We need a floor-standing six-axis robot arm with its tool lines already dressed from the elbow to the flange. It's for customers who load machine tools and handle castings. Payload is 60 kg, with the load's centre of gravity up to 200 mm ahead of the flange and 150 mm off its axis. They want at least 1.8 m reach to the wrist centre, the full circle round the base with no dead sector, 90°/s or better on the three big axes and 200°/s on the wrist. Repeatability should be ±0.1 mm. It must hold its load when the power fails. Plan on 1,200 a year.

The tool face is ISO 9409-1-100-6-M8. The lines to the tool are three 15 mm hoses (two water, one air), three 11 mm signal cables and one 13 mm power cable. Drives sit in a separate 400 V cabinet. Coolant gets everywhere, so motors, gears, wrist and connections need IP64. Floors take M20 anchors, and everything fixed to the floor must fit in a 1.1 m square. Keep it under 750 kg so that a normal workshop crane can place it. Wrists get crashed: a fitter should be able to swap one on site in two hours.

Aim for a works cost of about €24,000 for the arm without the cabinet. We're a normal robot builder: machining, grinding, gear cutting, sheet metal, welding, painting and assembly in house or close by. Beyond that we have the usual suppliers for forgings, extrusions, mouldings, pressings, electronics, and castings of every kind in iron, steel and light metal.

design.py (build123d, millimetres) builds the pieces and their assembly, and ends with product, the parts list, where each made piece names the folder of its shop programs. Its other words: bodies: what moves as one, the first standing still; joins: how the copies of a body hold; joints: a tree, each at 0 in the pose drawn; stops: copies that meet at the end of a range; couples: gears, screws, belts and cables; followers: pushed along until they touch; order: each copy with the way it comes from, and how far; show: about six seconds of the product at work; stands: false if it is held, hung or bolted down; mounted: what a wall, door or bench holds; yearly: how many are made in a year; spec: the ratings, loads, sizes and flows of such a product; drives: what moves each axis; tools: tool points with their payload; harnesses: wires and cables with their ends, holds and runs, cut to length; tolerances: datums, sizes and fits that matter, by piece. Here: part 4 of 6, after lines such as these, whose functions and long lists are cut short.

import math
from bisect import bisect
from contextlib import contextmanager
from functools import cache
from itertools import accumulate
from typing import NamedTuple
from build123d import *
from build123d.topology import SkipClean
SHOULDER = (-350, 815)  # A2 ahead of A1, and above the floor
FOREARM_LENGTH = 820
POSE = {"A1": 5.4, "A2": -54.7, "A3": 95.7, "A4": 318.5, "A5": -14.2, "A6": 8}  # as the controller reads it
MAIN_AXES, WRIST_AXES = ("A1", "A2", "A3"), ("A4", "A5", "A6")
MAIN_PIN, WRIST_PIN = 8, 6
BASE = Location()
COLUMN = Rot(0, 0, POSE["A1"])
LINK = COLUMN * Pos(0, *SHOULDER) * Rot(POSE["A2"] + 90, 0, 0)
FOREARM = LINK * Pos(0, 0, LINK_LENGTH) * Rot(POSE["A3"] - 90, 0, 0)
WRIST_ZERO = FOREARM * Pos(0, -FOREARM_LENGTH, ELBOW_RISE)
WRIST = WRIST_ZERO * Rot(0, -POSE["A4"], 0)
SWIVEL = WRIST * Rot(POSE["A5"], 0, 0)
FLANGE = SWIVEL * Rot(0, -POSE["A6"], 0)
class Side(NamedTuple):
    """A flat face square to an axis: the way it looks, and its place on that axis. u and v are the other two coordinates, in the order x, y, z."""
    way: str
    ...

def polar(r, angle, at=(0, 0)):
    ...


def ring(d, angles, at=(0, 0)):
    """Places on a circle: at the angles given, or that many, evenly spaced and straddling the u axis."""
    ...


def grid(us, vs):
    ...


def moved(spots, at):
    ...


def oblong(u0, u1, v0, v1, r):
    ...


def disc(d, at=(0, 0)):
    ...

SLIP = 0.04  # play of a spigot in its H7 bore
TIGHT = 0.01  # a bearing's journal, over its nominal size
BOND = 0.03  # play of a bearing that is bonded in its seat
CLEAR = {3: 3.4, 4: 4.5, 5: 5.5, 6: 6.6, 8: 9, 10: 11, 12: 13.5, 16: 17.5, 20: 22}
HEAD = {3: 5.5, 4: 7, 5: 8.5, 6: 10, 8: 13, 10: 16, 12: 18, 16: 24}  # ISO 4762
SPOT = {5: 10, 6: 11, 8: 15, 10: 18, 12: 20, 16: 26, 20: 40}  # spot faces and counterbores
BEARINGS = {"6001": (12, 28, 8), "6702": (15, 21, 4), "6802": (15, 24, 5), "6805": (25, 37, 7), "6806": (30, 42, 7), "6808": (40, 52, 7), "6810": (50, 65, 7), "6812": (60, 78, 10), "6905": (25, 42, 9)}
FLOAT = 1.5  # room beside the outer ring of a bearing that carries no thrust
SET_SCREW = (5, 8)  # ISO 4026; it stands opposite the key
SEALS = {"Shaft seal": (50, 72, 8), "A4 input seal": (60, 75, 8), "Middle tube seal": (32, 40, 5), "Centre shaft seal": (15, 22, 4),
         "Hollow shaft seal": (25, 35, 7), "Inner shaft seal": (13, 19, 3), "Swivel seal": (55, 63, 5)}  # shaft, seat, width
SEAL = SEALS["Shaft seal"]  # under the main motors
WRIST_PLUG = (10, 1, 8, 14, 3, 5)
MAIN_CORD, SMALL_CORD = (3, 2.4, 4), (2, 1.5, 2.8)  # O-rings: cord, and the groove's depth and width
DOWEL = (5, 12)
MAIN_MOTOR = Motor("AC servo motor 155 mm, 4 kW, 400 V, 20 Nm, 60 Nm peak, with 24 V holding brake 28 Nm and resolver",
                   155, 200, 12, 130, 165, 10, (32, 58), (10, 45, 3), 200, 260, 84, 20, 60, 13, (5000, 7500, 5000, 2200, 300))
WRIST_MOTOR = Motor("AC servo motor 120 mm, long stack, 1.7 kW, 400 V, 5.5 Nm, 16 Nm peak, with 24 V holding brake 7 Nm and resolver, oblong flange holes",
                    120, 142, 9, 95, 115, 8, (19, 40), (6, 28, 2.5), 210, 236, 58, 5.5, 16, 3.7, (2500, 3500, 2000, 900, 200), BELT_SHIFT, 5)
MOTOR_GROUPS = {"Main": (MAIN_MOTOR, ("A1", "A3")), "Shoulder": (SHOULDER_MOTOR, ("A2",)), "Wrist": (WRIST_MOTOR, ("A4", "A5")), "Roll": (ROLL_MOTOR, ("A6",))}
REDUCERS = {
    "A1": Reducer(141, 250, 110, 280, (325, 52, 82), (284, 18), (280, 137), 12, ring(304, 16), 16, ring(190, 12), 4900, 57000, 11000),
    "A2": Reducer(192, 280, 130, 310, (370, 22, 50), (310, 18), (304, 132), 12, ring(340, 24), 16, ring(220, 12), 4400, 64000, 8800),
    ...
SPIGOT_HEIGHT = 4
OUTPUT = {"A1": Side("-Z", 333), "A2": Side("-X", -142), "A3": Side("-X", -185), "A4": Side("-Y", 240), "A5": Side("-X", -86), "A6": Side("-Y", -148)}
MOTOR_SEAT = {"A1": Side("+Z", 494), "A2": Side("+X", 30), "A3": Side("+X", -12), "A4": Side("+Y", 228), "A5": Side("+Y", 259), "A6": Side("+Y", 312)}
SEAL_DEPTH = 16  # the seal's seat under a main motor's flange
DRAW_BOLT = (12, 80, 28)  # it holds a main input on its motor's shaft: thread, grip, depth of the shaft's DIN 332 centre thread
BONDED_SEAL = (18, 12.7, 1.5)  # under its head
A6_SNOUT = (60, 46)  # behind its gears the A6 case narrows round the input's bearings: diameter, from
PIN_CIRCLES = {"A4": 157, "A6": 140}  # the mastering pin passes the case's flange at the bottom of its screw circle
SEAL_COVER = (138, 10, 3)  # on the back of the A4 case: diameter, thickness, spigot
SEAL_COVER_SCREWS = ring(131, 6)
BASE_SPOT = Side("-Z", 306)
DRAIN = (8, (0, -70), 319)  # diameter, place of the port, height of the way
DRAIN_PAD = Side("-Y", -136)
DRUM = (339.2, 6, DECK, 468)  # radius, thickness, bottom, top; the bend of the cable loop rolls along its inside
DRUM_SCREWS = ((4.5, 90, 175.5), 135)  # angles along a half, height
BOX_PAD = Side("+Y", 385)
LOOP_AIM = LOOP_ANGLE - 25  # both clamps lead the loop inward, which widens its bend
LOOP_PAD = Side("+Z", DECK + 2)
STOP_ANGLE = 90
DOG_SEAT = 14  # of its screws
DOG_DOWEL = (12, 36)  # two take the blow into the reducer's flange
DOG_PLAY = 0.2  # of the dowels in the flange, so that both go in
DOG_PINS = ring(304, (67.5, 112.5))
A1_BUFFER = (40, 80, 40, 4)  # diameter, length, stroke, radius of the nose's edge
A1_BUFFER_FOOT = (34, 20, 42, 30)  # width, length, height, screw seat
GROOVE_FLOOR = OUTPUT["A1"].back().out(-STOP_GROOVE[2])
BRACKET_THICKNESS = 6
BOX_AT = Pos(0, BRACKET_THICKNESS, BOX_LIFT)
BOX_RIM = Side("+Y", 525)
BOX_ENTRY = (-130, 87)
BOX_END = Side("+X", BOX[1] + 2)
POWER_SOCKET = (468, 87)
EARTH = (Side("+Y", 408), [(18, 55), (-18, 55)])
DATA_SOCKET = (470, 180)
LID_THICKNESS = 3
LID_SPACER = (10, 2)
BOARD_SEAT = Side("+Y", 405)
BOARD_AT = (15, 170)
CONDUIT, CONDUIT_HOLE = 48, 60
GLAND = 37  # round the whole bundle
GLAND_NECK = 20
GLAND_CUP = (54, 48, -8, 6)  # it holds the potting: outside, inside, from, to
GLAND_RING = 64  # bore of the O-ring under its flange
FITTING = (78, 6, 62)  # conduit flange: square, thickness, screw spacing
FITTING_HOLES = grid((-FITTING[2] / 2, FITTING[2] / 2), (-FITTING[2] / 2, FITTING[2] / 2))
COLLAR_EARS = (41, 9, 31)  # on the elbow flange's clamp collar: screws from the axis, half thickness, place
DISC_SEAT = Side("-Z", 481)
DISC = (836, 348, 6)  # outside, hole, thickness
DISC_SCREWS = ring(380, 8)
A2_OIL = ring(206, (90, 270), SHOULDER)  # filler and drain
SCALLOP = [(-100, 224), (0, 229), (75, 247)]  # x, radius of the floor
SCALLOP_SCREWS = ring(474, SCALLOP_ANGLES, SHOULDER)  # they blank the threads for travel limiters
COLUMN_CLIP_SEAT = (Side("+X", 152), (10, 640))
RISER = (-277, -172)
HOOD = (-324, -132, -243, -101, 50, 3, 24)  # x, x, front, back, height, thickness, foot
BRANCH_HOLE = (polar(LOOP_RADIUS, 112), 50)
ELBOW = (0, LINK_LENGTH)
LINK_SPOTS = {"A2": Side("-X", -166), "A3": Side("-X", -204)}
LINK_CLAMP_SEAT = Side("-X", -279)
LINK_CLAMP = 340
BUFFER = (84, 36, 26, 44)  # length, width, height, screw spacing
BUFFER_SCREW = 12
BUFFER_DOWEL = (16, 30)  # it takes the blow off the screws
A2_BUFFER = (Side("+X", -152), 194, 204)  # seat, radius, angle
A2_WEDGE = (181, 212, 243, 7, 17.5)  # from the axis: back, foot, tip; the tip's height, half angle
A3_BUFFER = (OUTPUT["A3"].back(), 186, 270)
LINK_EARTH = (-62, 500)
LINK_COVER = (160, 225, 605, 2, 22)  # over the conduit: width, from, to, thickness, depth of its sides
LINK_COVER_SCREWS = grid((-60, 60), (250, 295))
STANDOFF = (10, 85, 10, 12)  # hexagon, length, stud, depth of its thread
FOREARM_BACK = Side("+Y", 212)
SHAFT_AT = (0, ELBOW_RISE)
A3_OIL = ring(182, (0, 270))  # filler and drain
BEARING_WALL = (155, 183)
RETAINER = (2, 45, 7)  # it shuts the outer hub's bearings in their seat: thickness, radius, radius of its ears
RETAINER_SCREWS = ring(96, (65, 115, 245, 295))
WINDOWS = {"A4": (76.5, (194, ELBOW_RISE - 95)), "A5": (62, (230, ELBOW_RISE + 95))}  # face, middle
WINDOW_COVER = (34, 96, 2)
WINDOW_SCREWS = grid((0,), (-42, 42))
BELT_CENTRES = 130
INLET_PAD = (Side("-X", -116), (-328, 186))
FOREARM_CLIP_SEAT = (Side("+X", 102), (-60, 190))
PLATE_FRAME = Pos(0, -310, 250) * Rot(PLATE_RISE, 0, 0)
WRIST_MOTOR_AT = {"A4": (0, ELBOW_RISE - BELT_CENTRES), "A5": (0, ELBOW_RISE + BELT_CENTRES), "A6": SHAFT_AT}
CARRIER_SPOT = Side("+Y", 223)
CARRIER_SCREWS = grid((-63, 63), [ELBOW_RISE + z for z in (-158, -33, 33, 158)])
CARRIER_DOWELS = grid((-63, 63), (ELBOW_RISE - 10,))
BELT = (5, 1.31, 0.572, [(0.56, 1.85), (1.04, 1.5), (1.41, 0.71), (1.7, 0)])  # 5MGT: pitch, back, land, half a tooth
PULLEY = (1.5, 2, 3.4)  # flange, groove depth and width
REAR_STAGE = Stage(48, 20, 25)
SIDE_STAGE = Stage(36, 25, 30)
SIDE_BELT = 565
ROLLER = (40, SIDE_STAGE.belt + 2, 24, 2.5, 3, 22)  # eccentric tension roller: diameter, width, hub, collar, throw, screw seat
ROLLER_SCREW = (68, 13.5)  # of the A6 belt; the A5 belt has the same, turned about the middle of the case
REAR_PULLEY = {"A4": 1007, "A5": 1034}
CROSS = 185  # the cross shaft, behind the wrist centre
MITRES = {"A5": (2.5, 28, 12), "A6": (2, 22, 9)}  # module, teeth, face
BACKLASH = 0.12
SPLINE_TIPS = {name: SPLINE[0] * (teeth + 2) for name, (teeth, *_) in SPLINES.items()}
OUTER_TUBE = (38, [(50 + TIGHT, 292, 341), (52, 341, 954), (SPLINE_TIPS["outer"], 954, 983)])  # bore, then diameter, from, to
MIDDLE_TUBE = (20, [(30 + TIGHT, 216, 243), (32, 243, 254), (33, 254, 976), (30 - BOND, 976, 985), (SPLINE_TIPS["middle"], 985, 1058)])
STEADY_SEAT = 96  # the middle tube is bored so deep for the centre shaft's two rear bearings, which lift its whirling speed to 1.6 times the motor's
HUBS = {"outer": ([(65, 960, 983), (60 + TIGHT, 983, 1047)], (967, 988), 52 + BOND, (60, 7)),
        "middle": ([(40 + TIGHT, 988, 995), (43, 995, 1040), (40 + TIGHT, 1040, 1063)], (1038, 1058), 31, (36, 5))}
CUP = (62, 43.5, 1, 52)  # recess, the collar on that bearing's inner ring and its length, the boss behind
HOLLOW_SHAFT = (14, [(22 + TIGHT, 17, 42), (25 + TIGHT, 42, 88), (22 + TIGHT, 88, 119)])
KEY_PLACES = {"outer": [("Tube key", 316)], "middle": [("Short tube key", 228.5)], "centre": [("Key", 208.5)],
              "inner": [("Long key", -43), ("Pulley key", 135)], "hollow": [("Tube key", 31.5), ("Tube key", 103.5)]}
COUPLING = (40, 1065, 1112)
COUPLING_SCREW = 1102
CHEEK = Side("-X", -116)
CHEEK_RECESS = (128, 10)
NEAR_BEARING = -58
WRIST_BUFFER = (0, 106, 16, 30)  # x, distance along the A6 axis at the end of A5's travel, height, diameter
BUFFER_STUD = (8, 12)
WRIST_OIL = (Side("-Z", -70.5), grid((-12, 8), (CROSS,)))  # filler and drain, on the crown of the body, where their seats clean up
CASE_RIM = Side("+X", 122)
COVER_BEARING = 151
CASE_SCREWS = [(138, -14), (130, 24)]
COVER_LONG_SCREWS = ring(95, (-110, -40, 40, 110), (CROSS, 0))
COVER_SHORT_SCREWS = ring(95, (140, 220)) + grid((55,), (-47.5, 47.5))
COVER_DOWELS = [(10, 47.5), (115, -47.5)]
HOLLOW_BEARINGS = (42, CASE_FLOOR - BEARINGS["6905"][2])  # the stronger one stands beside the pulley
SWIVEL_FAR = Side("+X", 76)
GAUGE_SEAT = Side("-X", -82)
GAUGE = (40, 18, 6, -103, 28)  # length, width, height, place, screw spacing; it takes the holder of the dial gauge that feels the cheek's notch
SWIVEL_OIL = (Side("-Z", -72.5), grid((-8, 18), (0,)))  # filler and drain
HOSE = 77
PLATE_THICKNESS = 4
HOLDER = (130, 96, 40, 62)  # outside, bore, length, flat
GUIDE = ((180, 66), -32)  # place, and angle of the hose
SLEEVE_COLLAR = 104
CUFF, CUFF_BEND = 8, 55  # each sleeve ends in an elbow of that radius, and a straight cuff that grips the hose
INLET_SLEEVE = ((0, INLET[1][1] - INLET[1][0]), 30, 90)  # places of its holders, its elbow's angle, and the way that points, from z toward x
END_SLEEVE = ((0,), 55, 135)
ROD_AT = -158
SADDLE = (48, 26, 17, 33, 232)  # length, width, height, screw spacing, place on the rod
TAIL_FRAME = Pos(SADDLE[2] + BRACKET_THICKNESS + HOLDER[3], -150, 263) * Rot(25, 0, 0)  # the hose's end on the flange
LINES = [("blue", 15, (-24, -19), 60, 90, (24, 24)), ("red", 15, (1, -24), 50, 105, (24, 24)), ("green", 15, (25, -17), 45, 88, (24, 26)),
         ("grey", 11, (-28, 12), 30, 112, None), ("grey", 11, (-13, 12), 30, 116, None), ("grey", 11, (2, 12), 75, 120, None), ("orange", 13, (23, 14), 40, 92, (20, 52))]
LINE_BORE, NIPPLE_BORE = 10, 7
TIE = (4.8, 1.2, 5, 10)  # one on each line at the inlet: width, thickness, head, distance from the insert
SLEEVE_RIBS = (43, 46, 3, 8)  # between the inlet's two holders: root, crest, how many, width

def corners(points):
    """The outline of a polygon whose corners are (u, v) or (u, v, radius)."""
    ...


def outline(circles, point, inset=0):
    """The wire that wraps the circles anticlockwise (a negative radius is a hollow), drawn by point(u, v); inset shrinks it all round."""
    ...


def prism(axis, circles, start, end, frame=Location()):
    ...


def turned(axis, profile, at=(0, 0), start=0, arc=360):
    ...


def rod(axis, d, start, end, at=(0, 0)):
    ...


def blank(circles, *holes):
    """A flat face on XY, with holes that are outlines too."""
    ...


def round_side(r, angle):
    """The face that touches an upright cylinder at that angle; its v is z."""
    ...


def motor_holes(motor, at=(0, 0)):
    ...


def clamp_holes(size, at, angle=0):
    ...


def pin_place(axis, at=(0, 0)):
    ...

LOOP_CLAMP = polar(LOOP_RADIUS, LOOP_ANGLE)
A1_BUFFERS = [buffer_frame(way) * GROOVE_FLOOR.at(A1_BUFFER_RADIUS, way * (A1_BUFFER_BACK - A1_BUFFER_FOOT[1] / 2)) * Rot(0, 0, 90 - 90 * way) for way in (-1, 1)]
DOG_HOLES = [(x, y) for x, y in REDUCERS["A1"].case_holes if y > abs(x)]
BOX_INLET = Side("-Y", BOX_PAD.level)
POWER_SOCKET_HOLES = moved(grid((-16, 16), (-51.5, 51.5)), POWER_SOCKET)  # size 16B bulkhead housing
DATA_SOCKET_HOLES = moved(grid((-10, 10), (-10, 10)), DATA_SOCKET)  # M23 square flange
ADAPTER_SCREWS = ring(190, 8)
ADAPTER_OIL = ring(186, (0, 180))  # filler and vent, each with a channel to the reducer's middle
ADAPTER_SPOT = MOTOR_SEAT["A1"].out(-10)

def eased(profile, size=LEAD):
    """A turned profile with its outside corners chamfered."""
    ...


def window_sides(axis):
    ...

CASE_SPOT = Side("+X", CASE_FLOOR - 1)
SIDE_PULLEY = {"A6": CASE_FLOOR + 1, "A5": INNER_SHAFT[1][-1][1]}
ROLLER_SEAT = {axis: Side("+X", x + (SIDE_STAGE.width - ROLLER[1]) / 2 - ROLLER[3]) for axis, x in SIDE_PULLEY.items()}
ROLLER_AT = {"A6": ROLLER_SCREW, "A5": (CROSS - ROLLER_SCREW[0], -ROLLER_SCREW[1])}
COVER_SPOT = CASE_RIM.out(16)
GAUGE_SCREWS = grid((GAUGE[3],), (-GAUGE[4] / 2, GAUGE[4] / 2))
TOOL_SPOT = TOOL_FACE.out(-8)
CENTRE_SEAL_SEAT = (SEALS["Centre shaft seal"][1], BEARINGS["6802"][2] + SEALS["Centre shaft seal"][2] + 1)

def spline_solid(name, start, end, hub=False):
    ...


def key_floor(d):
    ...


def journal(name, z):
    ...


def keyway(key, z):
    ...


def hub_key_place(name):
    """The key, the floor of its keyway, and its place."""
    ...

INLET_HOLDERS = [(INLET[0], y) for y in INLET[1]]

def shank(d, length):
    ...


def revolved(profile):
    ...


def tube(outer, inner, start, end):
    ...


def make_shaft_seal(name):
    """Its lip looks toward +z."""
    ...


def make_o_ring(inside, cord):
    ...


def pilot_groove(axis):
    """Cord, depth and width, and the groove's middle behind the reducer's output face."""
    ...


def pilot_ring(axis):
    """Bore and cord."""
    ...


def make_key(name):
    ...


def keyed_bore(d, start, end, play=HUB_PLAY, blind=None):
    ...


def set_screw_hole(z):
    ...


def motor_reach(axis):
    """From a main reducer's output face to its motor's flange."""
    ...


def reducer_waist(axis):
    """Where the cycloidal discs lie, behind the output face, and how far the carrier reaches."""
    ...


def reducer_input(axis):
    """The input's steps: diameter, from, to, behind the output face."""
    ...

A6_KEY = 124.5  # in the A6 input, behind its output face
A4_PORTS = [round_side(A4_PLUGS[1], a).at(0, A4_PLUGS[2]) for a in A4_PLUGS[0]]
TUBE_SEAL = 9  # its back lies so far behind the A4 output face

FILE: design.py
@cache
def make_reducer(axis, part):
    """The output face looks toward +z."""
    unit, (front, back, length) = REDUCERS[axis], reducer_waist(axis)
    r, (flange, flange_front, flange_back), end = unit.output / 2, unit.flange, unit.body[1]
    steps, pilot_r = reducer_input(axis), (unit.pilot[0] - SLIP) / 2
    race, waist = (r - 4, 0.72 * r) if axis != "A4" else (r - 1, r - 4)
    if axis == "A6":
        race = r - 2
    with BuildPart() as piece:
        if part == "case":
            cord, deep, wide, middle = pilot_groove(axis)
            ring_groove = [(pilot_r - inset, way * wide / 2 - middle) for inset, way in ((0, 1), (deep, 1), (deep, -1), (0, -1))]
            inside = [(race + 0.05, -end)] if axis in ("A2", "A3", "A4") else [(steps[-1 if axis == "A1" else 0][0] / 2 + (50 if axis == "A1" else 0.05), z) for z in (-end, -length - 0.1)] + [(race + 0.05, -length - 0.1)]
            rear = [(unit.body[0] / 2 - 0.1, -A6_SNOUT[1]), (A6_SNOUT[0] / 2, -A6_SNOUT[1]), (A6_SNOUT[0] / 2, -end)] if axis == "A6" else [(unit.body[0] / 2 - 0.1, -end)]
            add(turned("Z", [(r + 0.05, -1), (unit.nose / 2 - 1, -1), (unit.nose / 2, -2), (unit.nose / 2, -flange_front), (flange / 2 - 1, -flange_front), (flange / 2, -flange_front - 1), (flange / 2, -flange_back),
                             (pilot_r, -flange_back), *ring_groove, (pilot_r, 1 - flange_back - unit.pilot[1]), (pilot_r - 1, -flange_back - unit.pilot[1]), (unit.body[0] / 2 - 0.1, -flange_back - unit.pilot[1] - 0.5), *rear,
                             *inside, (race + 0.05, -12.1), (r + 0.05, -12.1)]))
            add([rod("Z", CLEAR[unit.case_screw], -flange_back, -flange_front, at) for at in unit.case_holes], mode=Mode.SUBTRACT)
            if axis == "A1":
                add([rod("Z", 8, -end, 16 - end, at) for at in ADAPTER_SCREWS], mode=Mode.SUBTRACT)
                add([rod("Z", DOG_DOWEL[0] + DOG_PLAY, -flange_front - DOG_DOWEL[1] / 2 - 2, -flange_front, at) for at in DOG_PINS], mode=Mode.SUBTRACT)
            if axis in PIN_CIRCLES:
                add(rod("Z", WRIST_PIN + 1, -flange_back, -flange_front, pin_place(axis)), mode=Mode.SUBTRACT)
            if axis == "A4":
                add([rod("Z", 4, -end, 10 - end, at) for at in SEAL_COVER_SCREWS], mode=Mode.SUBTRACT)
                add([place * solid for place in A4_PORTS for solid in (rod("Z", WRIST_PLUG[0], -12, 0), rod("Z", WRIST_PLUG[3] + 1, 0, 3))], mode=Mode.SUBTRACT)
        elif part == "carrier":
            spigot = (unit.spigot - SLIP) / 2
            add(turned("Z", [(0, SPIGOT_HEIGHT), (spigot - 0.5, SPIGOT_HEIGHT), (spigot, SPIGOT_HEIGHT - 0.5), (spigot, 0), (r, 0), (r, -12), (race, -12), (race, -front), (waist, -front), (waist, -back), (race, -back), (race, -length), (0, -length)]))
            add([rod("Z", d + 0.1, -stop - 1, 0.1 - start) for d, start, stop in steps], mode=Mode.SUBTRACT)
            if axis in MAIN_AXES:
                add(rod("Z", HEAD[DRAW_BOLT[0]] + 4, -steps[0][1], DRAW_BOLT[0] + 4 - steps[0][1]), mode=Mode.SUBTRACT)
            if axis == "A1":
                add(rod("Z", DRAIN[0], -length, 0, (DRAIN[1][0], -DRAIN[1][1])), mode=Mode.SUBTRACT)
            if axis == "A4":
                add([rod("Z", 37, -30, 5), rod("Z", SEALS["Middle tube seal"][1], -TUBE_SEAL, 5), rod("Z", BEARINGS["6806"][1] + BOND, SPIGOT_HEIGHT - BEARINGS["6806"][2], 5)], mode=Mode.SUBTRACT)
                add([solid for at in unit.output_holes for solid in (rod("Z", 8.4, -length, 0, at), rod("Z", 13.6, -length, 10 - length, at))], mode=Mode.SUBTRACT)
            else:
                add([rod("Z", unit.output_screw, -output_thread(axis), 0, at) for at in unit.output_holes], mode=Mode.SUBTRACT)
        elif part == "discs":
            lobes, swing, thick = 29, r / 90, (back - front) / 2
            for k in (0, 1):
                rim = [(*polar(race - 1.2 * swing + swing * math.cos(math.pi * i / 2) * (1 - 2 * k), i * 90 / lobes), k * thick - back) for i in range(4 * lobes)]
                extrude(Face(Wire([Edge.make_spline([Vector(p) for p in rim], periodic=True)])), amount=thick, dir=(0, 0, 1))
            add(rod("Z", 2 * waist, -back, -front), mode=Mode.SUBTRACT)
        else:
            add([rod("Z", d, -stop, -start) for d, start, stop in steps])
            if axis == "A6":
                add(prism("X", keyway("Key", -A6_KEY), key_floor(15), 10), mode=Mode.SUBTRACT)
            elif axis == "A4":
                add([*keyed_bore(50, -steps[0][2], OUTPUT["A4"].level - OUTER_TUBE[1][0][1] + 2), rod("Z", OUTER_TUBE[0], -steps[0][2], 0)], mode=Mode.SUBTRACT)
            elif axis == "A5":
                add([*keyed_bore(12, -57, -19), turned("Z", [(0, -57), (7, -57), (6, -56), (0, -56)])], mode=Mode.SUBTRACT)
            else:
                (d, depth), (sleeve, front, mouth) = MAIN_MOTOR.shaft, steps[-1]
                add([*keyed_bore(d, -mouth, depth - motor_reach(axis), -TIGHT), rod("Z", CLEAR[DRAW_BOLT[0]] - 0.5, -mouth, 0)], mode=Mode.SUBTRACT)
                add([turned("Z", [(0, -mouth), (d / 2 + 1, -mouth), (d / 2 - 1, 2 - mouth), (0, 2 - mouth)]),
                     turned("Z", [(sleeve / 2 - 1.5, -front), (sleeve / 2 + 0.5, -front - 5), (sleeve / 2 + 0.5, -front)])], mode=Mode.SUBTRACT)
    return piece.part


def output_thread(axis):
    return {"A1": 28, "A2": 30, "A3": 26, "A5": 18, "A6": 14}[axis]


@cache
def make_mitre_gear(axis, hole, hub, boss, blind=None):
    """The cones' apex is the origin; the hub ends at z = hub in a boss that bears on a bearing's inner ring. A tooth stands a quarter pitch past the keyway."""
    module, teeth, face = MITRES[axis]
    cone, virtual = module * teeth / math.sqrt(2), module * teeth / math.sqrt(2)
    on_cone = lambda along, up: ((along + up * along / cone) / math.sqrt(2), (along - up * along / cone) / math.sqrt(2))
    toe, heel = on_cone(cone - face, -1.6 * module), on_cone(cone, -2 * module)
    neck = min(hole / 2 + 7, hole - 0.5, heel[0] - 1)

    def flank(up, way, along):
        r, base = virtual + up, virtual * math.cos(math.radians(20))
        roll = math.acos(min(1, base / r))
        half = (math.pi * module / 2 + BACKLASH) / (2 * virtual) + math.tan(roll) - roll - math.tan(math.radians(20)) + math.radians(20)
        x, z = on_cone(along, r * math.cos(half) - virtual)
        return Vector(x, way * r * math.sin(half) * along / cone, z)

    def gap(along):
        sides = [[flank(up * module, way, along) for up in (-1.25, 0, 1.15)] for way in (1, -1)]
        return Wire([Edge.make_three_point_arc(*sides[0]), Edge.make_line(sides[0][2], sides[1][2]), Edge.make_three_point_arc(*sides[1][::-1]), Edge.make_line(sides[1][0], sides[0][0])])

    with BuildPart() as gear:
        back = [(neck, heel[1]), (neck, hub - 1)] if hub - 1 > heel[1] else [(heel[0] - 1, heel[1])]
        add(turned("Z", [(0, toe[1]), toe, on_cone(cone - face, module), on_cone(cone, module), heel, *back, (boss / 2, back[-1][1]), (boss / 2, hub), (0, hub)]))
        cutter = Solid.make_loft([gap(cone - face - 1), gap(cone + 1)], ruled=True)
        add([Rot(0, 0, (k - 0.25) * 360 / teeth) * cutter for k in range(teeth)] + keyed_bore(hole, 0, hub + 1, blind=blind), mode=Mode.SUBTRACT)
    return gear.part


@cache
def make_pulley(stage, hole, boss=0, turn=0, set_screw=True, collar=1):
    """From z = 0 up; boss is the diameter of the collar below a flanged pulley. Without it the pulley has no flanges, and a lead-in for the belt."""
    teeth, width, (flange, depth, groove) = stage.teeth, stage.width, PULLEY
    r = teeth * BELT[0] / (2 * math.pi) - BELT[2]
    rim = [polar(r - deep, (k + 0.5) * 360 / teeth + turn + math.degrees(u / r)) for k in range(teeth) for u, deep in ((-groove / 2 - 0.15, 0), (-groove / 2 + 0.5, depth), (groove / 2 - 0.5, depth), (groove / 2 + 0.15, 0))]
    with BuildPart() as pulley:
        extrude(Face(Wire.make_polygon(rim)), amount=width, dir=(0, 0, 1))
        if boss:
            add([rod("Z", 2 * r + 7, 0, flange), rod("Z", 2 * r + 7, width - flange, width), rod("Z", boss, -collar, 0)])
        else:
            add(turned("Z", [(r + 1, width), (r - depth, width), (r + 1, width - depth - 1)]), mode=Mode.SUBTRACT)
        add(keyed_bore(hole, -collar, width) + [set_screw_hole(width / 2)] * set_screw, mode=Mode.SUBTRACT)
    return pulley.part


def make_cup_pulley(turn):
    """From its front flange at z = 0 up; its boss ends with the middle hub."""
    (recess, collar, gap, boss), hole = CUP, round(HUBS["middle"][0][-1][0])
    nose, end = (steps[-1][2] - REAR_PULLEY["A5"] for steps, *_ in HUBS.values())
    with BuildPart() as pulley:
        add([make_pulley(REAR_STAGE, hole, collar, turn, False, gap), rod("Z", boss, REAR_STAGE.width, end)])
        add([rod("Z", recess, -gap, nose), tube(recess, collar, nose, nose + gap)], mode=Mode.SUBTRACT)
        add(keyed_bore(hole, nose, end), mode=Mode.SUBTRACT)
    return pulley.part


def belt_wheels(teeth, centres, *rollers):
    """The pitch line's circles: two equal pulleys, at the origin and at x = centres, and the rollers on the belt's back."""
    r = teeth * BELT[0] / (2 * math.pi)
    return ((0, 0, r), (centres, 0, r), *[(*at, -ROLLER[0] / 2 - BELT[1]) for at in rollers])


def belt_spans(wheels):
    """From each wheel to the next: the two wheels, the angle of the straight's normal, its length, and that of the arc after it."""
    pairs = list(zip(wheels, wheels[1:] + wheels[:1]))
    normals = [math.degrees(math.atan2(b[1] - a[1], b[0] - a[0]) - math.acos((a[2] - b[2]) / math.dist(a[:2], b[:2]))) for a, b in pairs]
    return [(a, b, n, math.dist(polar(a[2], n, a), polar(b[2], n, b)), b[2] * math.radians((following - n) % 360 - 360 * (b[2] < 0)))
            for (a, b), n, following in zip(pairs, normals, normals[1:] + normals[:1])]


def belt_length(wheels):
    return sum(straight + arc for *_, straight, arc in belt_spans(wheels))


def side_wheels(turn):
    """With the roller's eccentric turned so far."""
    return belt_wheels(SIDE_STAGE.teeth, CROSS, polar(ROLLER[4], turn, ROLLER_SCREW))


ROLLER_TURN = min(range(-90, 91), key=lambda turn: abs(belt_length(side_wheels(turn)) - SIDE_BELT))
REAR_WHEELS, SIDE_WHEELS = belt_wheels(REAR_STAGE.teeth, BELT_CENTRES), side_wheels(ROLLER_TURN)


@cache
def make_belt(stage, wheels):
    """In the middle of the pulleys' width."""
    pitch, back, land, tooth = BELT
    spans = belt_spans(wheels)

    def point(s, h):
        for a, b, normal, straight, arc in spans:
            if s < straight:
                return polar(s, normal + 90, polar(a[2] + h, normal, a))
            if s < straight + arc:
                return polar(b[2] + h, normal + math.degrees((s - straight) / b[2]), b)
            s -= straight + arc

    shape = [(-u, h) for u, h in tooth[::-2]] + tooth[1::2]
    inside = [point((k + 0.5) * pitch + u, -land - deep) for k in range(round(belt_length(wheels) / pitch)) for u, deep in shape]
    with BuildPart() as belt:
        extrude(Pos(0, 0, (stage.width - stage.belt) / 2) * Face(outline(wheels, Vector, -back), [Wire.make_polygon(inside)]), amount=stage.belt, dir=(0, 0, 1))
    return belt.part


@cache
def make_tension_roller(part):
    """About the roller's axis. The screw stands toward -x, and a hexagon key in the socket opposite turns the eccentric."""
    d, width, hub, collar, throw, seat = ROLLER
    if part == "ring":
        return revolved(eased([(hub / 2 + 0.05, collar), (d / 2, collar), (d / 2, collar + width), (hub / 2 + 0.05, collar + width)]))
    with BuildPart() as piece:
        add(rod("Z", hub, 0, collar + width))
        add([rod("Z", 8.4, 0, seat, (-throw, 0)), rod("Z", 14, seat, collar + width, (-throw, 0))], mode=Mode.SUBTRACT)
        with BuildSketch(Plane.XY.offset(collar + width)), Locations((8, 0)):
            RegularPolygon(2, 6, major_radius=False)
        extrude(amount=-6, mode=Mode.SUBTRACT)
    return piece.part


def make_coupling():
    d, start, end = COUPLING
    with BuildPart() as coupling:
        add(turned("Z", eased([(0, start), (d / 2, start), (d / 2, start + 20), (d / 2 - 3, start + 20), (d / 2 - 3, end - 20), (d / 2, end - 20), (d / 2, end), (0, end)])))
        floor, mouth = MOTOR_SEAT["A6"].level + FOREARM_LENGTH - WRIST_MOTOR.shaft[1], SPLINE_TIPS["centre"] / 2 + 2
        add([spline_solid("centre", start, floor, hub=True), turned("Z", [(0, start), (mouth, start), (0, start + mouth)])], mode=Mode.SUBTRACT)
        add([*keyed_bore(WRIST_MOTOR.shaft[0], floor, end), set_screw_hole(COUPLING_SCREW)], mode=Mode.SUBTRACT)
    return coupling.part


@cache
def make_cable_clamp(size, hole):
    """It stands on z = 0, and the cable runs along y."""
    width, length, height, spacing = size[:4]
    with BuildPart() as clamp:
        add(prism("Y", corners([(-width / 2, 0), (width / 2, 0), (width / 2, height - 14, 3), (width / 2 - 16, height, 6), (16 - width / 2, height, 6), (-width / 2, height - 14, 3)]), -length / 2, length / 2))
        add(rod("Y", hole, -length, length, (0, height / 2)), mode=Mode.SUBTRACT)
        add([solid for at in clamp_holes(size, (0, 0)) for solid in (rod("Z", CLEAR[6], 0, height, at), rod("Z", SPOT[6], clamp_seat(size), height, at))], mode=Mode.SUBTRACT)
    return clamp.part


def clamp_seat(size):
    return size[2] - 21


@cache
def make_conduit_flange(neck):
    square, thickness = FITTING[:2]
    r = CONDUIT_HOLE / 2
    collar = [(r + 1, neck - 24), (r + 5, neck - 22), (r + 5, neck - 2)] if neck > 30 else [(r + 1, neck - 2)]
    with BuildPart() as flange:
        add(prism("Z", oblong(-square / 2, square / 2, -square / 2, square / 2, 7), 0, thickness))
        add(turned("Z", [(0, 1), (r + 1, 1), *collar, (r, neck), (0, neck)]))
        if neck > 30:
            reach, half, at = COLLAR_EARS
            add(prism("Z", oblong(-half, half, -reach - 6, reach + 6, 3), at - 7, at + 7))
            add([rod("X", 5, -half, half, (y, at)) for y in (-reach, reach)], mode=Mode.SUBTRACT)
        add([rod("Z", CONDUIT, 0, neck), *[rod("Z", CLEAR[5], 0, thickness, at) for at in FITTING_HOLES]], mode=Mode.SUBTRACT)
    return flange.part


def make_box_gland():
    """Its neck grips the bared screens all round, and its cup stands in the box's wall."""
    square, thickness = FITTING[:2]
    outside, inside, start, end = GLAND_CUP
    cord, depth, width = SMALL_CORD
    r = CONDUIT_HOLE / 2
    with BuildPart() as gland:
        add(prism("Z", oblong(-square / 2, square / 2, -square / 2, square / 2, 7), 0, thickness))
        add(turned("Z", [(0, start), (outside / 2, start), (outside / 2, 1), (r + 1, 1), (r + 1, GLAND_NECK - 2), (r, GLAND_NECK), (0, GLAND_NECK)]))
        add([rod("Z", inside, start, end), rod("Z", GLAND, end, GLAND_NECK), *[rod("Z", CLEAR[5], 0, thickness, at) for at in FITTING_HOLES]], mode=Mode.SUBTRACT)
        add(tube(GLAND_RING + 2 * width, GLAND_RING, 0, depth), mode=Mode.SUBTRACT)
    return gland.part


def make_gland_potting():
    """The resin also fills the gaps between the cables, which are drawn as one bundle"""
    outside, inside, start, end = GLAND_CUP
    return tube(inside - BOND, GLAND, start, end)


def make_power_socket():
    with BuildPart() as socket:
        add([prism("Z", oblong(-21.5, 21.5, -56.5, 56.5, 4), 0, 4), prism("Z", oblong(-21.5, 21.5, -46.5, 46.5, 6), 0, 28), prism("Z", oblong(-17, 17, -40, 40, 6), -14, 0)])
        add([prism("Z", oblong(-17, 17, -39, 39, 3), 14, 28), *[rod("Z", CLEAR[4], 0, 4, at) for at in moved(POWER_SOCKET_HOLES, (-POWER_SOCKET[0], -POWER_SOCKET[1]))]], mode=Mode.SUBTRACT)
    return socket.part


def make_data_socket():
    with BuildPart() as socket:
        add([prism("Z", oblong(-13, 13, -13, 13, 3), 0, 3), rod("Z", 22, 0, 20), rod("Z", 19.5, -14, 0)])
        add([rod("Z", 18, 8, 20), *[rod("Z", CLEAR[3], 0, 3, at) for at in moved(DATA_SOCKET_HOLES, (-DATA_SOCKET[0], -DATA_SOCKET[1]))]], mode=Mode.SUBTRACT)
    return socket.part


def make_grommet():
    r = BRANCH_HOLE[1] / 2
    return revolved([(r - 4, -3), (r + 5, -3), (r + 5, 0), (r, 0), (r, DISC[2]), (r + 5, DISC[2]), (r + 5, DISC[2] + 3), (r - 4, DISC[2] + 3)])


BUFFER_SEAT = 14


def buffer_bores():
    """For a buffer's two screws and its dowel."""
    height, spacing = BUFFER[2:]
    return [*[solid for at in ring(spacing, (90, 270)) for solid in (rod("Z", CLEAR[BUFFER_SCREW], 0, height, at), rod("Z", SPOT[BUFFER_SCREW], BUFFER_SEAT, height, at))],
            rod("Z", BUFFER_DOWEL[0] + SLIP, 0, BUFFER_DOWEL[1] / 2 + 1)]


def make_wedge_buffer():
    """Its two ends point at the A2 axis, so that they meet the column's lugs flat."""
    back, foot, tip, nose, half = A2_WEDGE
    centre, height, slope = A2_BUFFER[1], BUFFER[2], math.tan(math.radians(half))
    with BuildPart() as buffer:
        add(prism("Z", corners([(r - centre, way * r * slope, 5) for r, way in ((back, -1), (tip, -1), (tip, 1), (back, 1))]), 0, height))
        add(prism("Y", corners([(foot - centre, 0), (tip - centre, height - nose), (tip, height - nose), (tip, 0)]), -tip, tip), mode=Mode.SUBTRACT)
        chamfer(buffer.faces().sort_by(Axis.Z)[-1].edges(), 1)
        add(buffer_bores(), mode=Mode.SUBTRACT)
    return buffer.part


def make_stop_buffer():
    length, width, height, spacing = BUFFER
    with BuildPart() as buffer:
        add(prism("Z", oblong(-width / 2, width / 2, -length / 2, length / 2, 8), 0, height))
        chamfer(buffer.faces().sort_by(Axis.Z)[-1].edges(), 2)
        add(buffer_bores(), mode=Mode.SUBTRACT)
    return buffer.part


@cache
def make_a1_buffer():
    """It stands on z = 0 with its screw on the axis, and its nose points to -y."""
    (d, length, stroke, edge), (width, foot, height, seat) = A1_BUFFER, A1_BUFFER_FOOT
    with BuildPart() as damper:
        add(prism("Z", oblong(-width / 2, width / 2, -foot / 2, foot / 2, 1), 0, height))
        add(turned("Y", [(0, foot / 2 - length), (d / 2, foot / 2 - length, edge), (d / 2, -foot / 2), (0, -foot / 2)], (0, height / 2)))
        add([rod("Z", CLEAR[6], 0, height), rod("Z", SPOT[6], seat, height)], mode=Mode.SUBTRACT)
    return damper.part


@cache
def make_wrist_buffer():
    height, d = WRIST_BUFFER[2:]
    return revolved(shank(*BUFFER_STUD) + [(d / 2, 0), (d / 2 - 0.5, height, 4), (0, height)])


SLEEVE_FRONT = 26  # ahead of the first holder's middle
INSERT = 30


def sleeve_root(holders, angle, way):
    """Where a sleeve's elbow starts; it bends toward z."""
    return Pos(0, holders[-1] + SLEEVE_FRONT, 0) * Rot(0, way, 0)


def sleeve_mouth(holders, angle, way):
    return sleeve_root(holders, angle, way) * Pos(0, 0, CUFF_BEND) * Rot(angle, 0, 0) * Pos(0, 0, -CUFF_BEND)


def sleeve_way(holders, angle, way):
    """The lines' length from the insert to the middle of the cuff."""
    return math.ceil(holders[-1] + 2 * SLEEVE_FRONT - INSERT + CUFF_BEND * math.radians(angle) + CUFF / 2)


def make_hose_sleeve(holders, angle, way):
    """Along y; it has a collar at each side of the holders, which stand at the places given."""
    r, collar, half = HOLDER[1] / 2 - 0.6, SLEEVE_COLLAR / 2, HOLDER[2] / 2
    end = holders[-1] + SLEEVE_FRONT
    root, crest, count, width = SLEEVE_RIBS
    rim = []
    for y, following in zip(holders, [*holders[1:], None]):
        rim += [(collar, y - half - 4), (collar, y - half), (r, y - half), (r, y + half), (collar, y + half), (collar, y + half + 4)]
        if following:
            first, last = y + half + 4, following - half - 4
            ribs = [first + (k + 0.5) * (last - first) / count for k in range(count)]
            rim += [(root, first), *[p for v in ribs for p in ((root, v - width / 2), (crest, v - width / 3), (crest, v + width / 3), (root, v + width / 2))], (root, last)]
    with BuildPart() as sleeve:
        add(turned("Y", [(HOSE / 2 + 0.5, -SLEEVE_FRONT), (collar - 2, -SLEEVE_FRONT), *rim, (collar - 2, end), (HOSE / 2 + 0.5, end)]))
        wall = blank(disc(HOSE + 7), disc(HOSE + 1)).rotate(Axis.X, 90)
        add(sleeve_root(holders, angle, way) * Solid.revolve(wall, angle, Axis((0, 0, CUFF_BEND), (1, 0, 0))))
        add(sleeve_mouth(holders, angle, way) * Solid.extrude(wall, (0, CUFF, 0)))
    return sleeve.part


def make_guide_bell():
    r, collar, half, inner = HOLDER[1] / 2 - 0.6, SLEEVE_COLLAR / 2, HOLDER[2] / 2, HOSE / 2 + 0.5
    with BuildPart() as bell:
        add(turned("Y", [(inner + 5, -half - 5), (collar, -half - 5), (collar, -half), (r, -half), (r, half), (collar, half), (collar, half + 6), (r + 1, half + 8), (r + 1, 42, 20),
                         (56, 64, 6), (52, 84, 2), (47, 84, 2), (inner + 4, 45, 40), (inner, 0), (inner, -half + 2)]))
    return bell.part

@cache
def make_line_insert():
    with BuildPart() as insert:
        add(rod("Y", 1.02 * (HOSE + 1), 0, INSERT))
        add([rod("Y", 0.97 * d, 0, INSERT, at) for colour, d, at, *_ in LINES], mode=Mode.SUBTRACT)
    return insert.part


def make_line_end(d, length, hose):
    """A line's free end, along -y from the insert's face; the dress pack's harness carries it on from the insert's back."""
    inner = hose * LINE_BORE / 2
    with BuildPart() as line:
        add(turned("Y", [(inner, INSERT - 4), (d / 2, INSERT - 4), (d / 2, -length), (inner, -length)]))
    return line.part


@cache
def make_cable_tie(d):
    """Round a line along -y, with its head toward +x."""
    width, thickness, head, start = TIE
    with BuildPart() as tie:
        add([rod("Y", d + 2 * thickness, -start - width, -start), prism("Y", oblong(0, d / 2 + head, -head / 2, head / 2, 0.5), -start - width - 1, 1 - start)])
        add(rod("Y", d, -start - width - 1, 1 - start), mode=Mode.SUBTRACT)
    return tie.part


def make_line_coupling(d, across, length, hose):
    """A hose's crimped fitting with its nipple, or a cable's plug."""
    nipple = [(0, 10), (LINE_BORE / 2, 10), (LINE_BORE / 2, 0)] if hose else [(0, 0)]
    with BuildPart() as coupling:
        with BuildSketch(Plane.XZ.offset(length - 14)):
            RegularPolygon(across / 2, 6, major_radius=False)
        extrude(amount=14)
        add(turned("Y", [*nipple, (d / 2, 0), (d / 2, 10), (d / 2 + 1.5, 10), (d / 2 + 2, -2), (across / 2 - 1, -5), (across / 2 - 1, 13 - length), (0, 13 - length)]))
        add([rod("Y", across - 9, -length, 8 - length)] + [rod("Y", NIPPLE_BORE, -length, 10)] * hose, mode=Mode.SUBTRACT)
    return coupling.part


# ================================================================ where things stand
def along_y(y, turn=0):
    """A frame on the A4 axis whose z points to the rear; turn takes its x from +x toward -z."""
    return Side("+Y", y).at() * Rot(0, 0, turn)


def along_x(y, turn=0):
    """A frame on a cross axis of the wrist whose z points to +x; turn takes its x from +y toward +z."""
    return Side("+X", 0).at(y, 0) * Rot(0, 0, turn)


FLIP = Rot(180, 0, 0)
GEARBOX = {"A1": COLUMN * OUTPUT["A1"].at(), "A2": COLUMN * OUTPUT["A2"].at(*SHOULDER), "A3": FOREARM * OUTPUT["A3"].at(),
           "A4": WRIST_ZERO * OUTPUT["A4"].at(), "A5": SWIVEL * OUTPUT["A5"].at(), "A6": SWIVEL * OUTPUT["A6"].at()}
CARRIER = {"A1": BASE * OUTPUT["A1"].at(), "A2": LINK * OUTPUT["A2"].at(), "A3": LINK * OUTPUT["A3"].at(*ELBOW),
           "A4": WRIST * OUTPUT["A4"].at(), "A5": WRIST * OUTPUT["A5"].at(), "A6": FLANGE * OUTPUT["A6"].at()}
MOTOR_TURN = {"A1": 180, "A2": -90, "A3": -90, "A4": -90, "A5": -90, "A6": -90}  # the sockets look to the rear, and on the wrist motors to +x
MOTOR_AT = {"A1": (COLUMN, (0, 0)), "A2": (COLUMN, SHOULDER), "A3": (FOREARM, (0, 0)), **{axis: (FOREARM, at) for axis, at in WRIST_MOTOR_AT.items()}}
MOTORS = {axis: frame * MOTOR_SEAT[axis].back().at(*at) * Rot(0, 0, MOTOR_TURN[axis]) for axis, (frame, at) in MOTOR_AT.items()}
MOTOR_OF = {axis: motor for motor, axes in MOTOR_GROUPS.values() for axis in axes}

# The shafts stand with the teeth of their gears and pulleys in mesh.
TOOTH = 360 / SIDE_STAGE.teeth
PITCH_TURN = round(POSE["A5"] / TOOTH) * TOOTH
OUTER = WRIST_ZERO * along_y(0, 90)
MIDDLE = WRIST * along_y(0, 180)
CENTRE = WRIST * along_y(0, 0)
CROSS_INNER, CROSS_HOLLOW = WRIST * along_x(CROSS), WRIST * along_x(CROSS)
PITCH_INNER, PITCH_HOLLOW = WRIST * along_x(0), WRIST * along_x(0, 180 + PITCH_TURN)
A6_GEAR = SWIVEL * Side("-Y", 0).at() * Rot(0, 0, POSE["A5"] - PITCH_TURN)
A6_INPUT = A6_GEAR * Pos(0, 0, -OUTPUT["A6"].level)
BELT_PHASE = (POSE["A4"] + 180 / REAR_STAGE.teeth) % (360 / REAR_STAGE.teeth) - 180 / REAR_STAGE.teeth
SIDE_BELTS = {"A6": PITCH_INNER, "A5": CROSS_INNER * Rot(0, 0, 180)}
ROLLERS = [frame * Pos(*SIDE_WHEELS[2][:2], ROLLER_SEAT[axis].level) * Rot(0, 0, ROLLER_TURN) for axis, frame in SIDE_BELTS.items()]
REAR_BELT = {axis: WRIST_ZERO * along_y(REAR_PULLEY[axis], turn) for axis, turn in (("A4", 90), ("A5", -90))}
MOTOR_PULLEY = {axis: MOTORS[axis] * Pos(0, 0, MOTOR_SEAT[axis].level + FOREARM_LENGTH - REAR_PULLEY[axis] - REAR_STAGE.width) for axis in REAR_PULLEY}
ROTORS = {**MOTORS, "A6": CENTRE * Pos(0, 0, MOTOR_SEAT["A6"].level + FOREARM_LENGTH) * FLIP}
INPUTS = {**{axis: MOTORS[axis] * Pos(0, 0, motor_reach(axis)) for axis in MAIN_AXES},
          "A4": OUTER * Pos(0, 0, OUTPUT["A4"].level) * FLIP, "A5": PITCH_INNER * Pos(0, 0, OUTPUT["A5"].level) * FLIP, "A6": A6_INPUT}

HUB_BEARINGS = HUBS["outer"][0][-1][1]
# Each bearing: size, place, the copy round it and the copy in it
BEARING_PLACES = [("6812", OUTER * Pos(0, 0, HUB_BEARINGS), "Forearm-1", "Outer hub-1"),
                  ("6810", PITCH_INNER * Pos(0, 0, SWIVEL_FAR.level - 7), "Swivel housing-1", "Belt case-1"),
                  ("6806", MIDDLE * Pos(0, 0, MIDDLE_TUBE[1][0][2] - 7), "A4 reducer carrier-1", "Middle tube-1"),
                  ("6806", MIDDLE * Pos(0, 0, MIDDLE_TUBE[1][-2][1]), "Outer tube-1", "Middle tube-1"),
                  ("6802", CENTRE * Pos(0, 0, MIDDLE_TUBE[1][0][1]), "Middle tube-1", "Centre shaft-1"),
                  ("6702", CENTRE * Pos(0, 0, MIDDLE_TUBE[1][-1][2] - 5), "Middle tube-1", "Centre shaft-1"),
                  *[(size, frame * Pos(0, 0, x), "Belt case-1", f"Hollow shaft-{k}") for k, frame in ((1, CROSS_HOLLOW), (2, PITCH_HOLLOW)) for size, x in zip(("6805", "6905"), HOLLOW_BEARINGS)],
                  ("6001", CROSS_INNER * Pos(0, 0, NEAR_BEARING - 8), "Wrist body-1", "Inner shaft-1"),
                  *[("6001", frame * Pos(0, 0, COVER_BEARING), "Belt cover-1", f"Inner shaft-{k}") for k, frame in ((1, CROSS_INNER), (2, PITCH_INNER))],
                  ("6702", CENTRE * Pos(0, 0, MIDDLE_TUBE[1][-1][2] - STEADY_SEAT + FLOAT), "Middle tube-1", "Centre shaft-1"),
                  ("6812", OUTER * Pos(0, 0, HUB_BEARINGS + BEARINGS["6812"][2]), "Forearm-1", "Outer hub-1"),
                  *[("6808", MIDDLE * Pos(0, 0, step[1]), "Outer hub-1", "Middle hub-1") for step in HUBS["middle"][0][::2]]]
SHAFT_FRAMES = {"Outer tube-1": ("outer", OUTER), "Middle tube-1": ("middle", MIDDLE), "Centre shaft-1": ("centre", CENTRE), "Inner shaft-1": ("inner", CROSS_INNER),
                "Inner shaft-2": ("inner", PITCH_INNER), "Hollow shaft-1": ("hollow", CROSS_HOLLOW), "Hollow shaft-2": ("hollow", PITCH_HOLLOW)}
# Each key: piece, place, and the copy that it lies in
KEYS = [*[(key, frame * Pos(key_floor(journal(name, z)), 0, z), copy) for copy, (name, frame) in SHAFT_FRAMES.items() for key, z in KEY_PLACES[name]],
        ("Key", A6_INPUT * Pos(key_floor(15), 0, -A6_KEY), "A6 reducer input-1"),
        *[(key, frame * Pos(floor, 0, z), f"{name.capitalize()} hub-1") for name, frame in zip(HUBS, (OUTER, MIDDLE)) for key, floor, z in [hub_key_place(name)]]]
SEAL_COVER_AT = GEARBOX["A4"] * Pos(0, 0, -REDUCERS["A4"].body[1]) * FLIP
# Each seal: piece, the place of its back, and the copy that it is pressed into
SEAL_PLACES = [*[("Shaft seal", MOTORS[axis] * Pos(0, 0, SEAL_DEPTH - SEAL[2]), seat) for axis, seat in zip(MAIN_AXES, ("Motor adapter-1", "Column-1", "Forearm-1"))],
               ("A4 input seal", SEAL_COVER_AT * Pos(0, 0, SEAL_COVER[1]) * FLIP, "Seal cover-1"),
               ("Middle tube seal", CARRIER["A4"] * Pos(0, 0, -TUBE_SEAL), "A4 reducer carrier-1"),
               ("Centre shaft seal", MIDDLE * Pos(0, 0, MIDDLE_TUBE[1][0][1] + CENTRE_SEAL_SEAT[1]) * FLIP, "Middle tube-1"),
               *[("Hollow shaft seal", frame * Pos(0, 0, HOLLOW_BEARINGS[0] + BEARINGS["6805"][2] + SEALS["Hollow shaft seal"][2] + 1) * FLIP, "Belt case-1") for frame in (CROSS_HOLLOW, PITCH_HOLLOW)],
               *[("Inner shaft seal", frame * Pos(0, 0, HOLLOW_SHAFT[1][0][1] + SEALS["Inner shaft seal"][2]) * FLIP, f"Hollow shaft-{k}") for k, frame in ((1, CROSS_HOLLOW), (2, PITCH_HOLLOW))],
               ("Swivel seal", SWIVEL * SWIVEL_FAR.out(-BEARINGS["6810"][2] - FLOAT).back().at(), "Swivel housing-1")]
# Each hub with a set screw: the screw's place on the axis, and the bore
LOCKED_HUBS = [*[(place * Pos(0, 0, REAR_STAGE.width / 2), WRIST_MOTOR.shaft[0]) for place in MOTOR_PULLEY.values()], (CENTRE * Pos(0, 0, COUPLING_SCREW), WRIST_MOTOR.shaft[0]),
               *[(frame * Pos(0, 0, SIDE_PULLEY["A6"] + SIDE_STAGE.width / 2), 22) for frame in (CROSS_HOLLOW, PITCH_HOLLOW)]]
SET_SCREWS = [frame * Side("-X", -(d + TIGHT) / 2).at(h=SET_SCREW[1]) for frame, d in LOCKED_HUBS]


def keys(name):
    return [place * Rot(0, 90, 0) * make_key(name) for piece, place, shaft_copy in KEYS if piece == name]


def seals(name):
    return [place * make_shaft_seal(name) for piece, place, seat in SEAL_PLACES if piece == name]


def o_ring(axis):
    return GEARBOX[axis] * Pos(0, 0, -pilot_groove(axis)[3]) * make_o_ring(*pilot_ring(axis))


def bearings(size):
    return [place for name, place, *_ in BEARING_PLACES if name == size]


PLATE = FOREARM * PLATE_FRAME
INLET_HEIGHT = PLATE_THICKNESS + BRACKET_THICKNESS + HOLDER[3]
INLET_END = PLATE * Pos(*INLET_HOLDERS[0], INLET_HEIGHT)
GUIDE_AT = PLATE * Pos(*GUIDE[0], HOLDER[3]) * Rot(0, 0, GUIDE[1])
TAIL = FLANGE * TAIL_FRAME
HOLDERS = [INLET_END, PLATE * Pos(*INLET_HOLDERS[1], INLET_HEIGHT), GUIDE_AT, TAIL * Rot(0, 90, 0)]  # z points away from the bracket
INSERTS = [frame * Pos(0, -SLEEVE_FRONT, 0) for frame in (INLET_END, TAIL)]
SLEEVE_MOUTHS = [INLET_END * sleeve_mouth(*INLET_SLEEVE), TAIL * sleeve_mouth(*END_SLEEVE)]
RING_AT = FLANGE * Pos(0, ROD_AT, 0)
SADDLE_AT = FLANGE * Pos(0, ROD_AT, SADDLE[4])
HOOD_TOP = Side("+Z", DISC_SEAT.level + HOOD[4])
DISC_UNDER = DISC_SEAT.out(DISC[2])
CLAMPS = [BASE * LOOP_PAD.at(*LOOP_CLAMP) * Rot(0, 0, LOOP_AIM), COLUMN * DISC_UNDER.at(*LOOP_CLAMP) * Rot(0, 0, -LOOP_AIM), LINK * LINK_CLAMP_SEAT.at(0, LINK_CLAMP)]
CLIPS = [frame * seat.at(*at) * Rot(0, 0, 90) for frame, (seat, at) in ((COLUMN, COLUMN_CLIP_SEAT), (FOREARM, FOREARM_CLIP_SEAT))]
CONDUIT_FLANGES = [BOX_AT * BOX_INLET.at(*BOX_ENTRY), COLUMN * HOOD_TOP.at(*RISER)]
ELBOW_FLANGE = FOREARM * INLET_PAD[0].at(*INLET_PAD[1])
ELBOW_NECK = 42
STOP_BUFFERS = [LINK * seat.at(*polar(r, angle, at)) * Rot(0, 0, angle) for (seat, r, angle), at in ((A2_BUFFER, (0, 0)), (A3_BUFFER, ELBOW))]
OIL_PLUGS = [frame * MOTOR_SEAT[axis].at(*at) for frame, axis, spots in ((COLUMN, "A1", ADAPTER_OIL), (COLUMN, "A2", A2_OIL), (FOREARM, "A3", A3_OIL)) for at in spots] + [DRAIN_PAD.at(0, DRAIN[2])]
WRIST_PLUGS = [*[GEARBOX["A4"] * place for place in A4_PORTS], *[frame * side.at(*at) for frame, (side, spots) in ((WRIST, WRIST_OIL), (SWIVEL, SWIVEL_OIL)) for at in spots]]
TRAILING_AT = GROOVE_FLOOR.at() * Rot(0, 0, STOP_ANGLE - 90)
DOG_AT = GEARBOX["A1"] * Pos(0, 0, -REDUCERS["A1"].flange[1])
DRAW_SEATS = [MOTORS[axis] * Pos(0, 0, MAIN_MOTOR.shaft[1] + DRAW_BOLT[1]) for axis in MAIN_AXES]
WINDOW_COVERS = [FOREARM * side.at(*at) for axis, (face, at) in WINDOWS.items() for side in window_sides(axis)]
RETAINER_AT = FOREARM * Side("+Y", BEARING_WALL[1]).at(*SHAFT_AT)
BOARD_PLACE = BOX_AT * BOARD_SEAT.at(*BOARD_AT) * Rot(0, 0, 180)
POWER_AT, DATA_AT = BOX_AT * BOX_END.at(*POWER_SOCKET), BOX_AT * BOX_END.at(*DATA_SOCKET)
BRACKET_FACE = BOX_PAD.out(BRACKET_THICKNESS)
EARTH_POSTS = [*[BOX_AT * EARTH[0].at(*at) * Rot(0, 0, turn) for at, turn in zip(EARTH[1], (0, 180))], LINK * LINK_CLAMP_SEAT.at(*LINK_EARTH) * Rot(0, 0, 75)]
LID_TOP = BOX_RIM.out(LID_SPACER[1] + LID_THICKNESS)
LINK_COVER_TOP = LINK_CLAMP_SEAT.out(STANDOFF[1] + LINK_COVER[3])
LINK_COVER_AT = LINK * Location(Plane((LINK_COVER_TOP.level + LINK_COVER[4], LINK_COVER[0] / 2 - LINK_COVER[3], 0), x_dir=(-1, 0, 0), z_dir=(0, 1, 0)))


def seats(frame, side, spots):
    return [frame * side.at(*at) for at in spots]


def facing(place, other):
    """Turned about its z until its x points to the other."""
    x, y, _ = (place.inverse() * other).position
    return place * Rot(0, 0, math.degrees(math.atan2(y, x)))


PIN_PAIRS = [seats(FOREARM, FOREARM_BACK.out(-DOWEL[1] / 2), CARRIER_DOWELS), seats(WRIST, CASE_RIM.out(-DOWEL[1] / 2), COVER_DOWELS)]


def case_screws(axis):
    return seats(GEARBOX[axis], Side("+Z", -REDUCERS[axis].flange[1]), [at for at in REDUCERS[axis].case_holes if axis != "A1" or at not in DOG_HOLES])


def motor_screws(axis):
    return seats(MOTORS[axis], Side("-Z", -MOTOR_OF[axis].flange), motor_holes(MOTOR_OF[axis]))


def clamp_screws(size, frames):
    return [place for frame in frames for place in seats(frame, Side("+Z", clamp_seat(size)), clamp_holes(size, (0, 0)))]


def flange_screws(frames):
    return [place for frame in frames for place in seats(frame, Side("+Z", FITTING[1]), FITTING_HOLES)]


ORANGE, BLACK, ZINC = "#ee8521 paint", "blackened steel", "zinc steel"
CAP, PAN, HEXAGON = "ISO4762", "ISO7380", "ISO4017"
SCREWS = {  # standard, thread, length, finish, places
    "A1 output screw": (CAP, 16, 50, BLACK, seats(BASE, BASE_SPOT, REDUCERS["A1"].output_holes)),
    "A1 case screw": (CAP, 12, 50, BLACK, case_screws("A1")),
    "Dog screw": (CAP, 12, 65, BLACK, seats(DOG_AT, Side("+Z", DOG_SEAT), DOG_HOLES)),
    "A1 buffer screw": (CAP, 6, 40, ZINC, [place * Pos(0, 0, A1_BUFFER_FOOT[3]) for place in A1_BUFFERS]),
    "Draw bolt": (CAP, DRAW_BOLT[0], 100, BLACK, [place * Pos(0, 0, BONDED_SEAL[2]) for place in DRAW_SEATS]),
    "Retainer screw": (PAN, 5, 10, ZINC, seats(RETAINER_AT, Side("+Z", RETAINER[0]), RETAINER_SCREWS)),
    "Collar screw": (CAP, 5, 16, ZINC, seats(ELBOW_FLANGE, Side("-X", -COLLAR_EARS[1]), grid((-COLLAR_EARS[0], COLLAR_EARS[0]), COLLAR_EARS[2:]))),
    "Adapter screw": (CAP, 8, 25, BLACK, seats(COLUMN, ADAPTER_SPOT, ADAPTER_SCREWS)),
    "Disc screw": (CAP, 8, 20, ZINC, seats(COLUMN, DISC_UNDER, DISC_SCREWS)),
    "A2 case screw": (CAP, 12, 50, ORANGE, case_screws("A2")),
    "A2 output screw": (CAP, 16, 50, ORANGE, seats(LINK, LINK_SPOTS["A2"], REDUCERS["A2"].output_holes)),
    "A3 case screw": (CAP, 12, 45, ORANGE, case_screws("A3")),
    "A3 output screw": (CAP, 12, 40, ORANGE, seats(LINK, LINK_SPOTS["A3"], moved(REDUCERS["A3"].output_holes, ELBOW))),
    "A4 case screw": (CAP, 6, 25, ORANGE, case_screws("A4")),
    "A4 output screw": (CAP, 8, 90, BLACK, seats(CARRIER["A4"], Side("-Z", 10 - reducer_waist("A4")[2]), REDUCERS["A4"].output_holes)),
    "Seal cover screw": (CAP, 4, 16, BLACK, seats(SEAL_COVER_AT, Side("+Z", SEAL_COVER[1]), SEAL_COVER_SCREWS)),
    "A5 case screw": (CAP, 6, 25, ORANGE, case_screws("A5")),
    "A5 output screw": (CAP, 8, 35, ORANGE, seats(WRIST, CHEEK.out(-CHEEK_RECESS[1]), REDUCERS["A5"].output_holes)),
    "A6 case screw": (CAP, 6, 25, ORANGE, case_screws("A6")),
    "A6 output screw": (CAP, 6, 25, BLACK, seats(FLANGE, TOOL_SPOT, REDUCERS["A6"].output_holes)),
    "Main motor screw": (CAP, 10, 30, BLACK, [place for axis in MAIN_AXES for place in motor_screws(axis)]),
    "Wrist motor screw": (CAP, 8, 20, BLACK, [place for axis in WRIST_AXES for place in motor_screws(axis)]),
    "Carrier screw": (CAP, 8, 25, ORANGE, seats(FOREARM, CARRIER_SPOT, CARRIER_SCREWS)),
    "Belt case screw": (CAP, 8, 20, BLACK, seats(WRIST, CASE_SPOT, CASE_SCREWS)),
    "Roller screw": (CAP, 8, 40, BLACK, [WRIST * ROLLER_SEAT[axis].at(*at, ROLLER[5]) for axis, at in ROLLER_AT.items()]),
    "Window screw": (PAN, 5, 10, ZINC, [place for frame in WINDOW_COVERS for place in seats(frame, Side("+Z", WINDOW_COVER[2]), WINDOW_SCREWS)]),
    "Link cover screw": (CAP, 6, 12, ORANGE, seats(LINK, LINK_COVER_TOP, LINK_COVER_SCREWS)),
    "Long cover screw": (CAP, 6, 70, ORANGE, seats(WRIST, COVER_SPOT, COVER_LONG_SCREWS)),
    "Short cover screw": (CAP, 6, 25, ORANGE, seats(WRIST, COVER_SPOT, COVER_SHORT_SCREWS)),
    "Gauge screw": (CAP, 4, 12, ZINC, seats(SWIVEL, GAUGE_SEAT.out(GAUGE[2]), GAUGE_SCREWS)),
    "Limiter screw": (CAP, 12, 20, ORANGE, seats(COLUMN, Side("+X", SCALLOP[0][0]), SCALLOP_SCREWS)),
    "Buffer screw": (CAP, BUFFER_SCREW, 30, BLACK, [place for frame in STOP_BUFFERS for place in seats(frame, Side("+Z", BUFFER_SEAT), ring(BUFFER[3], (90, 270)))]),
    "Drum screw": (PAN, 6, 16, ZINC, [round_side(sum(DRUM[:2]), half + a).at(0, DRUM_SCREWS[1]) for half in (0, 180) for a in DRUM_SCREWS[0]]),
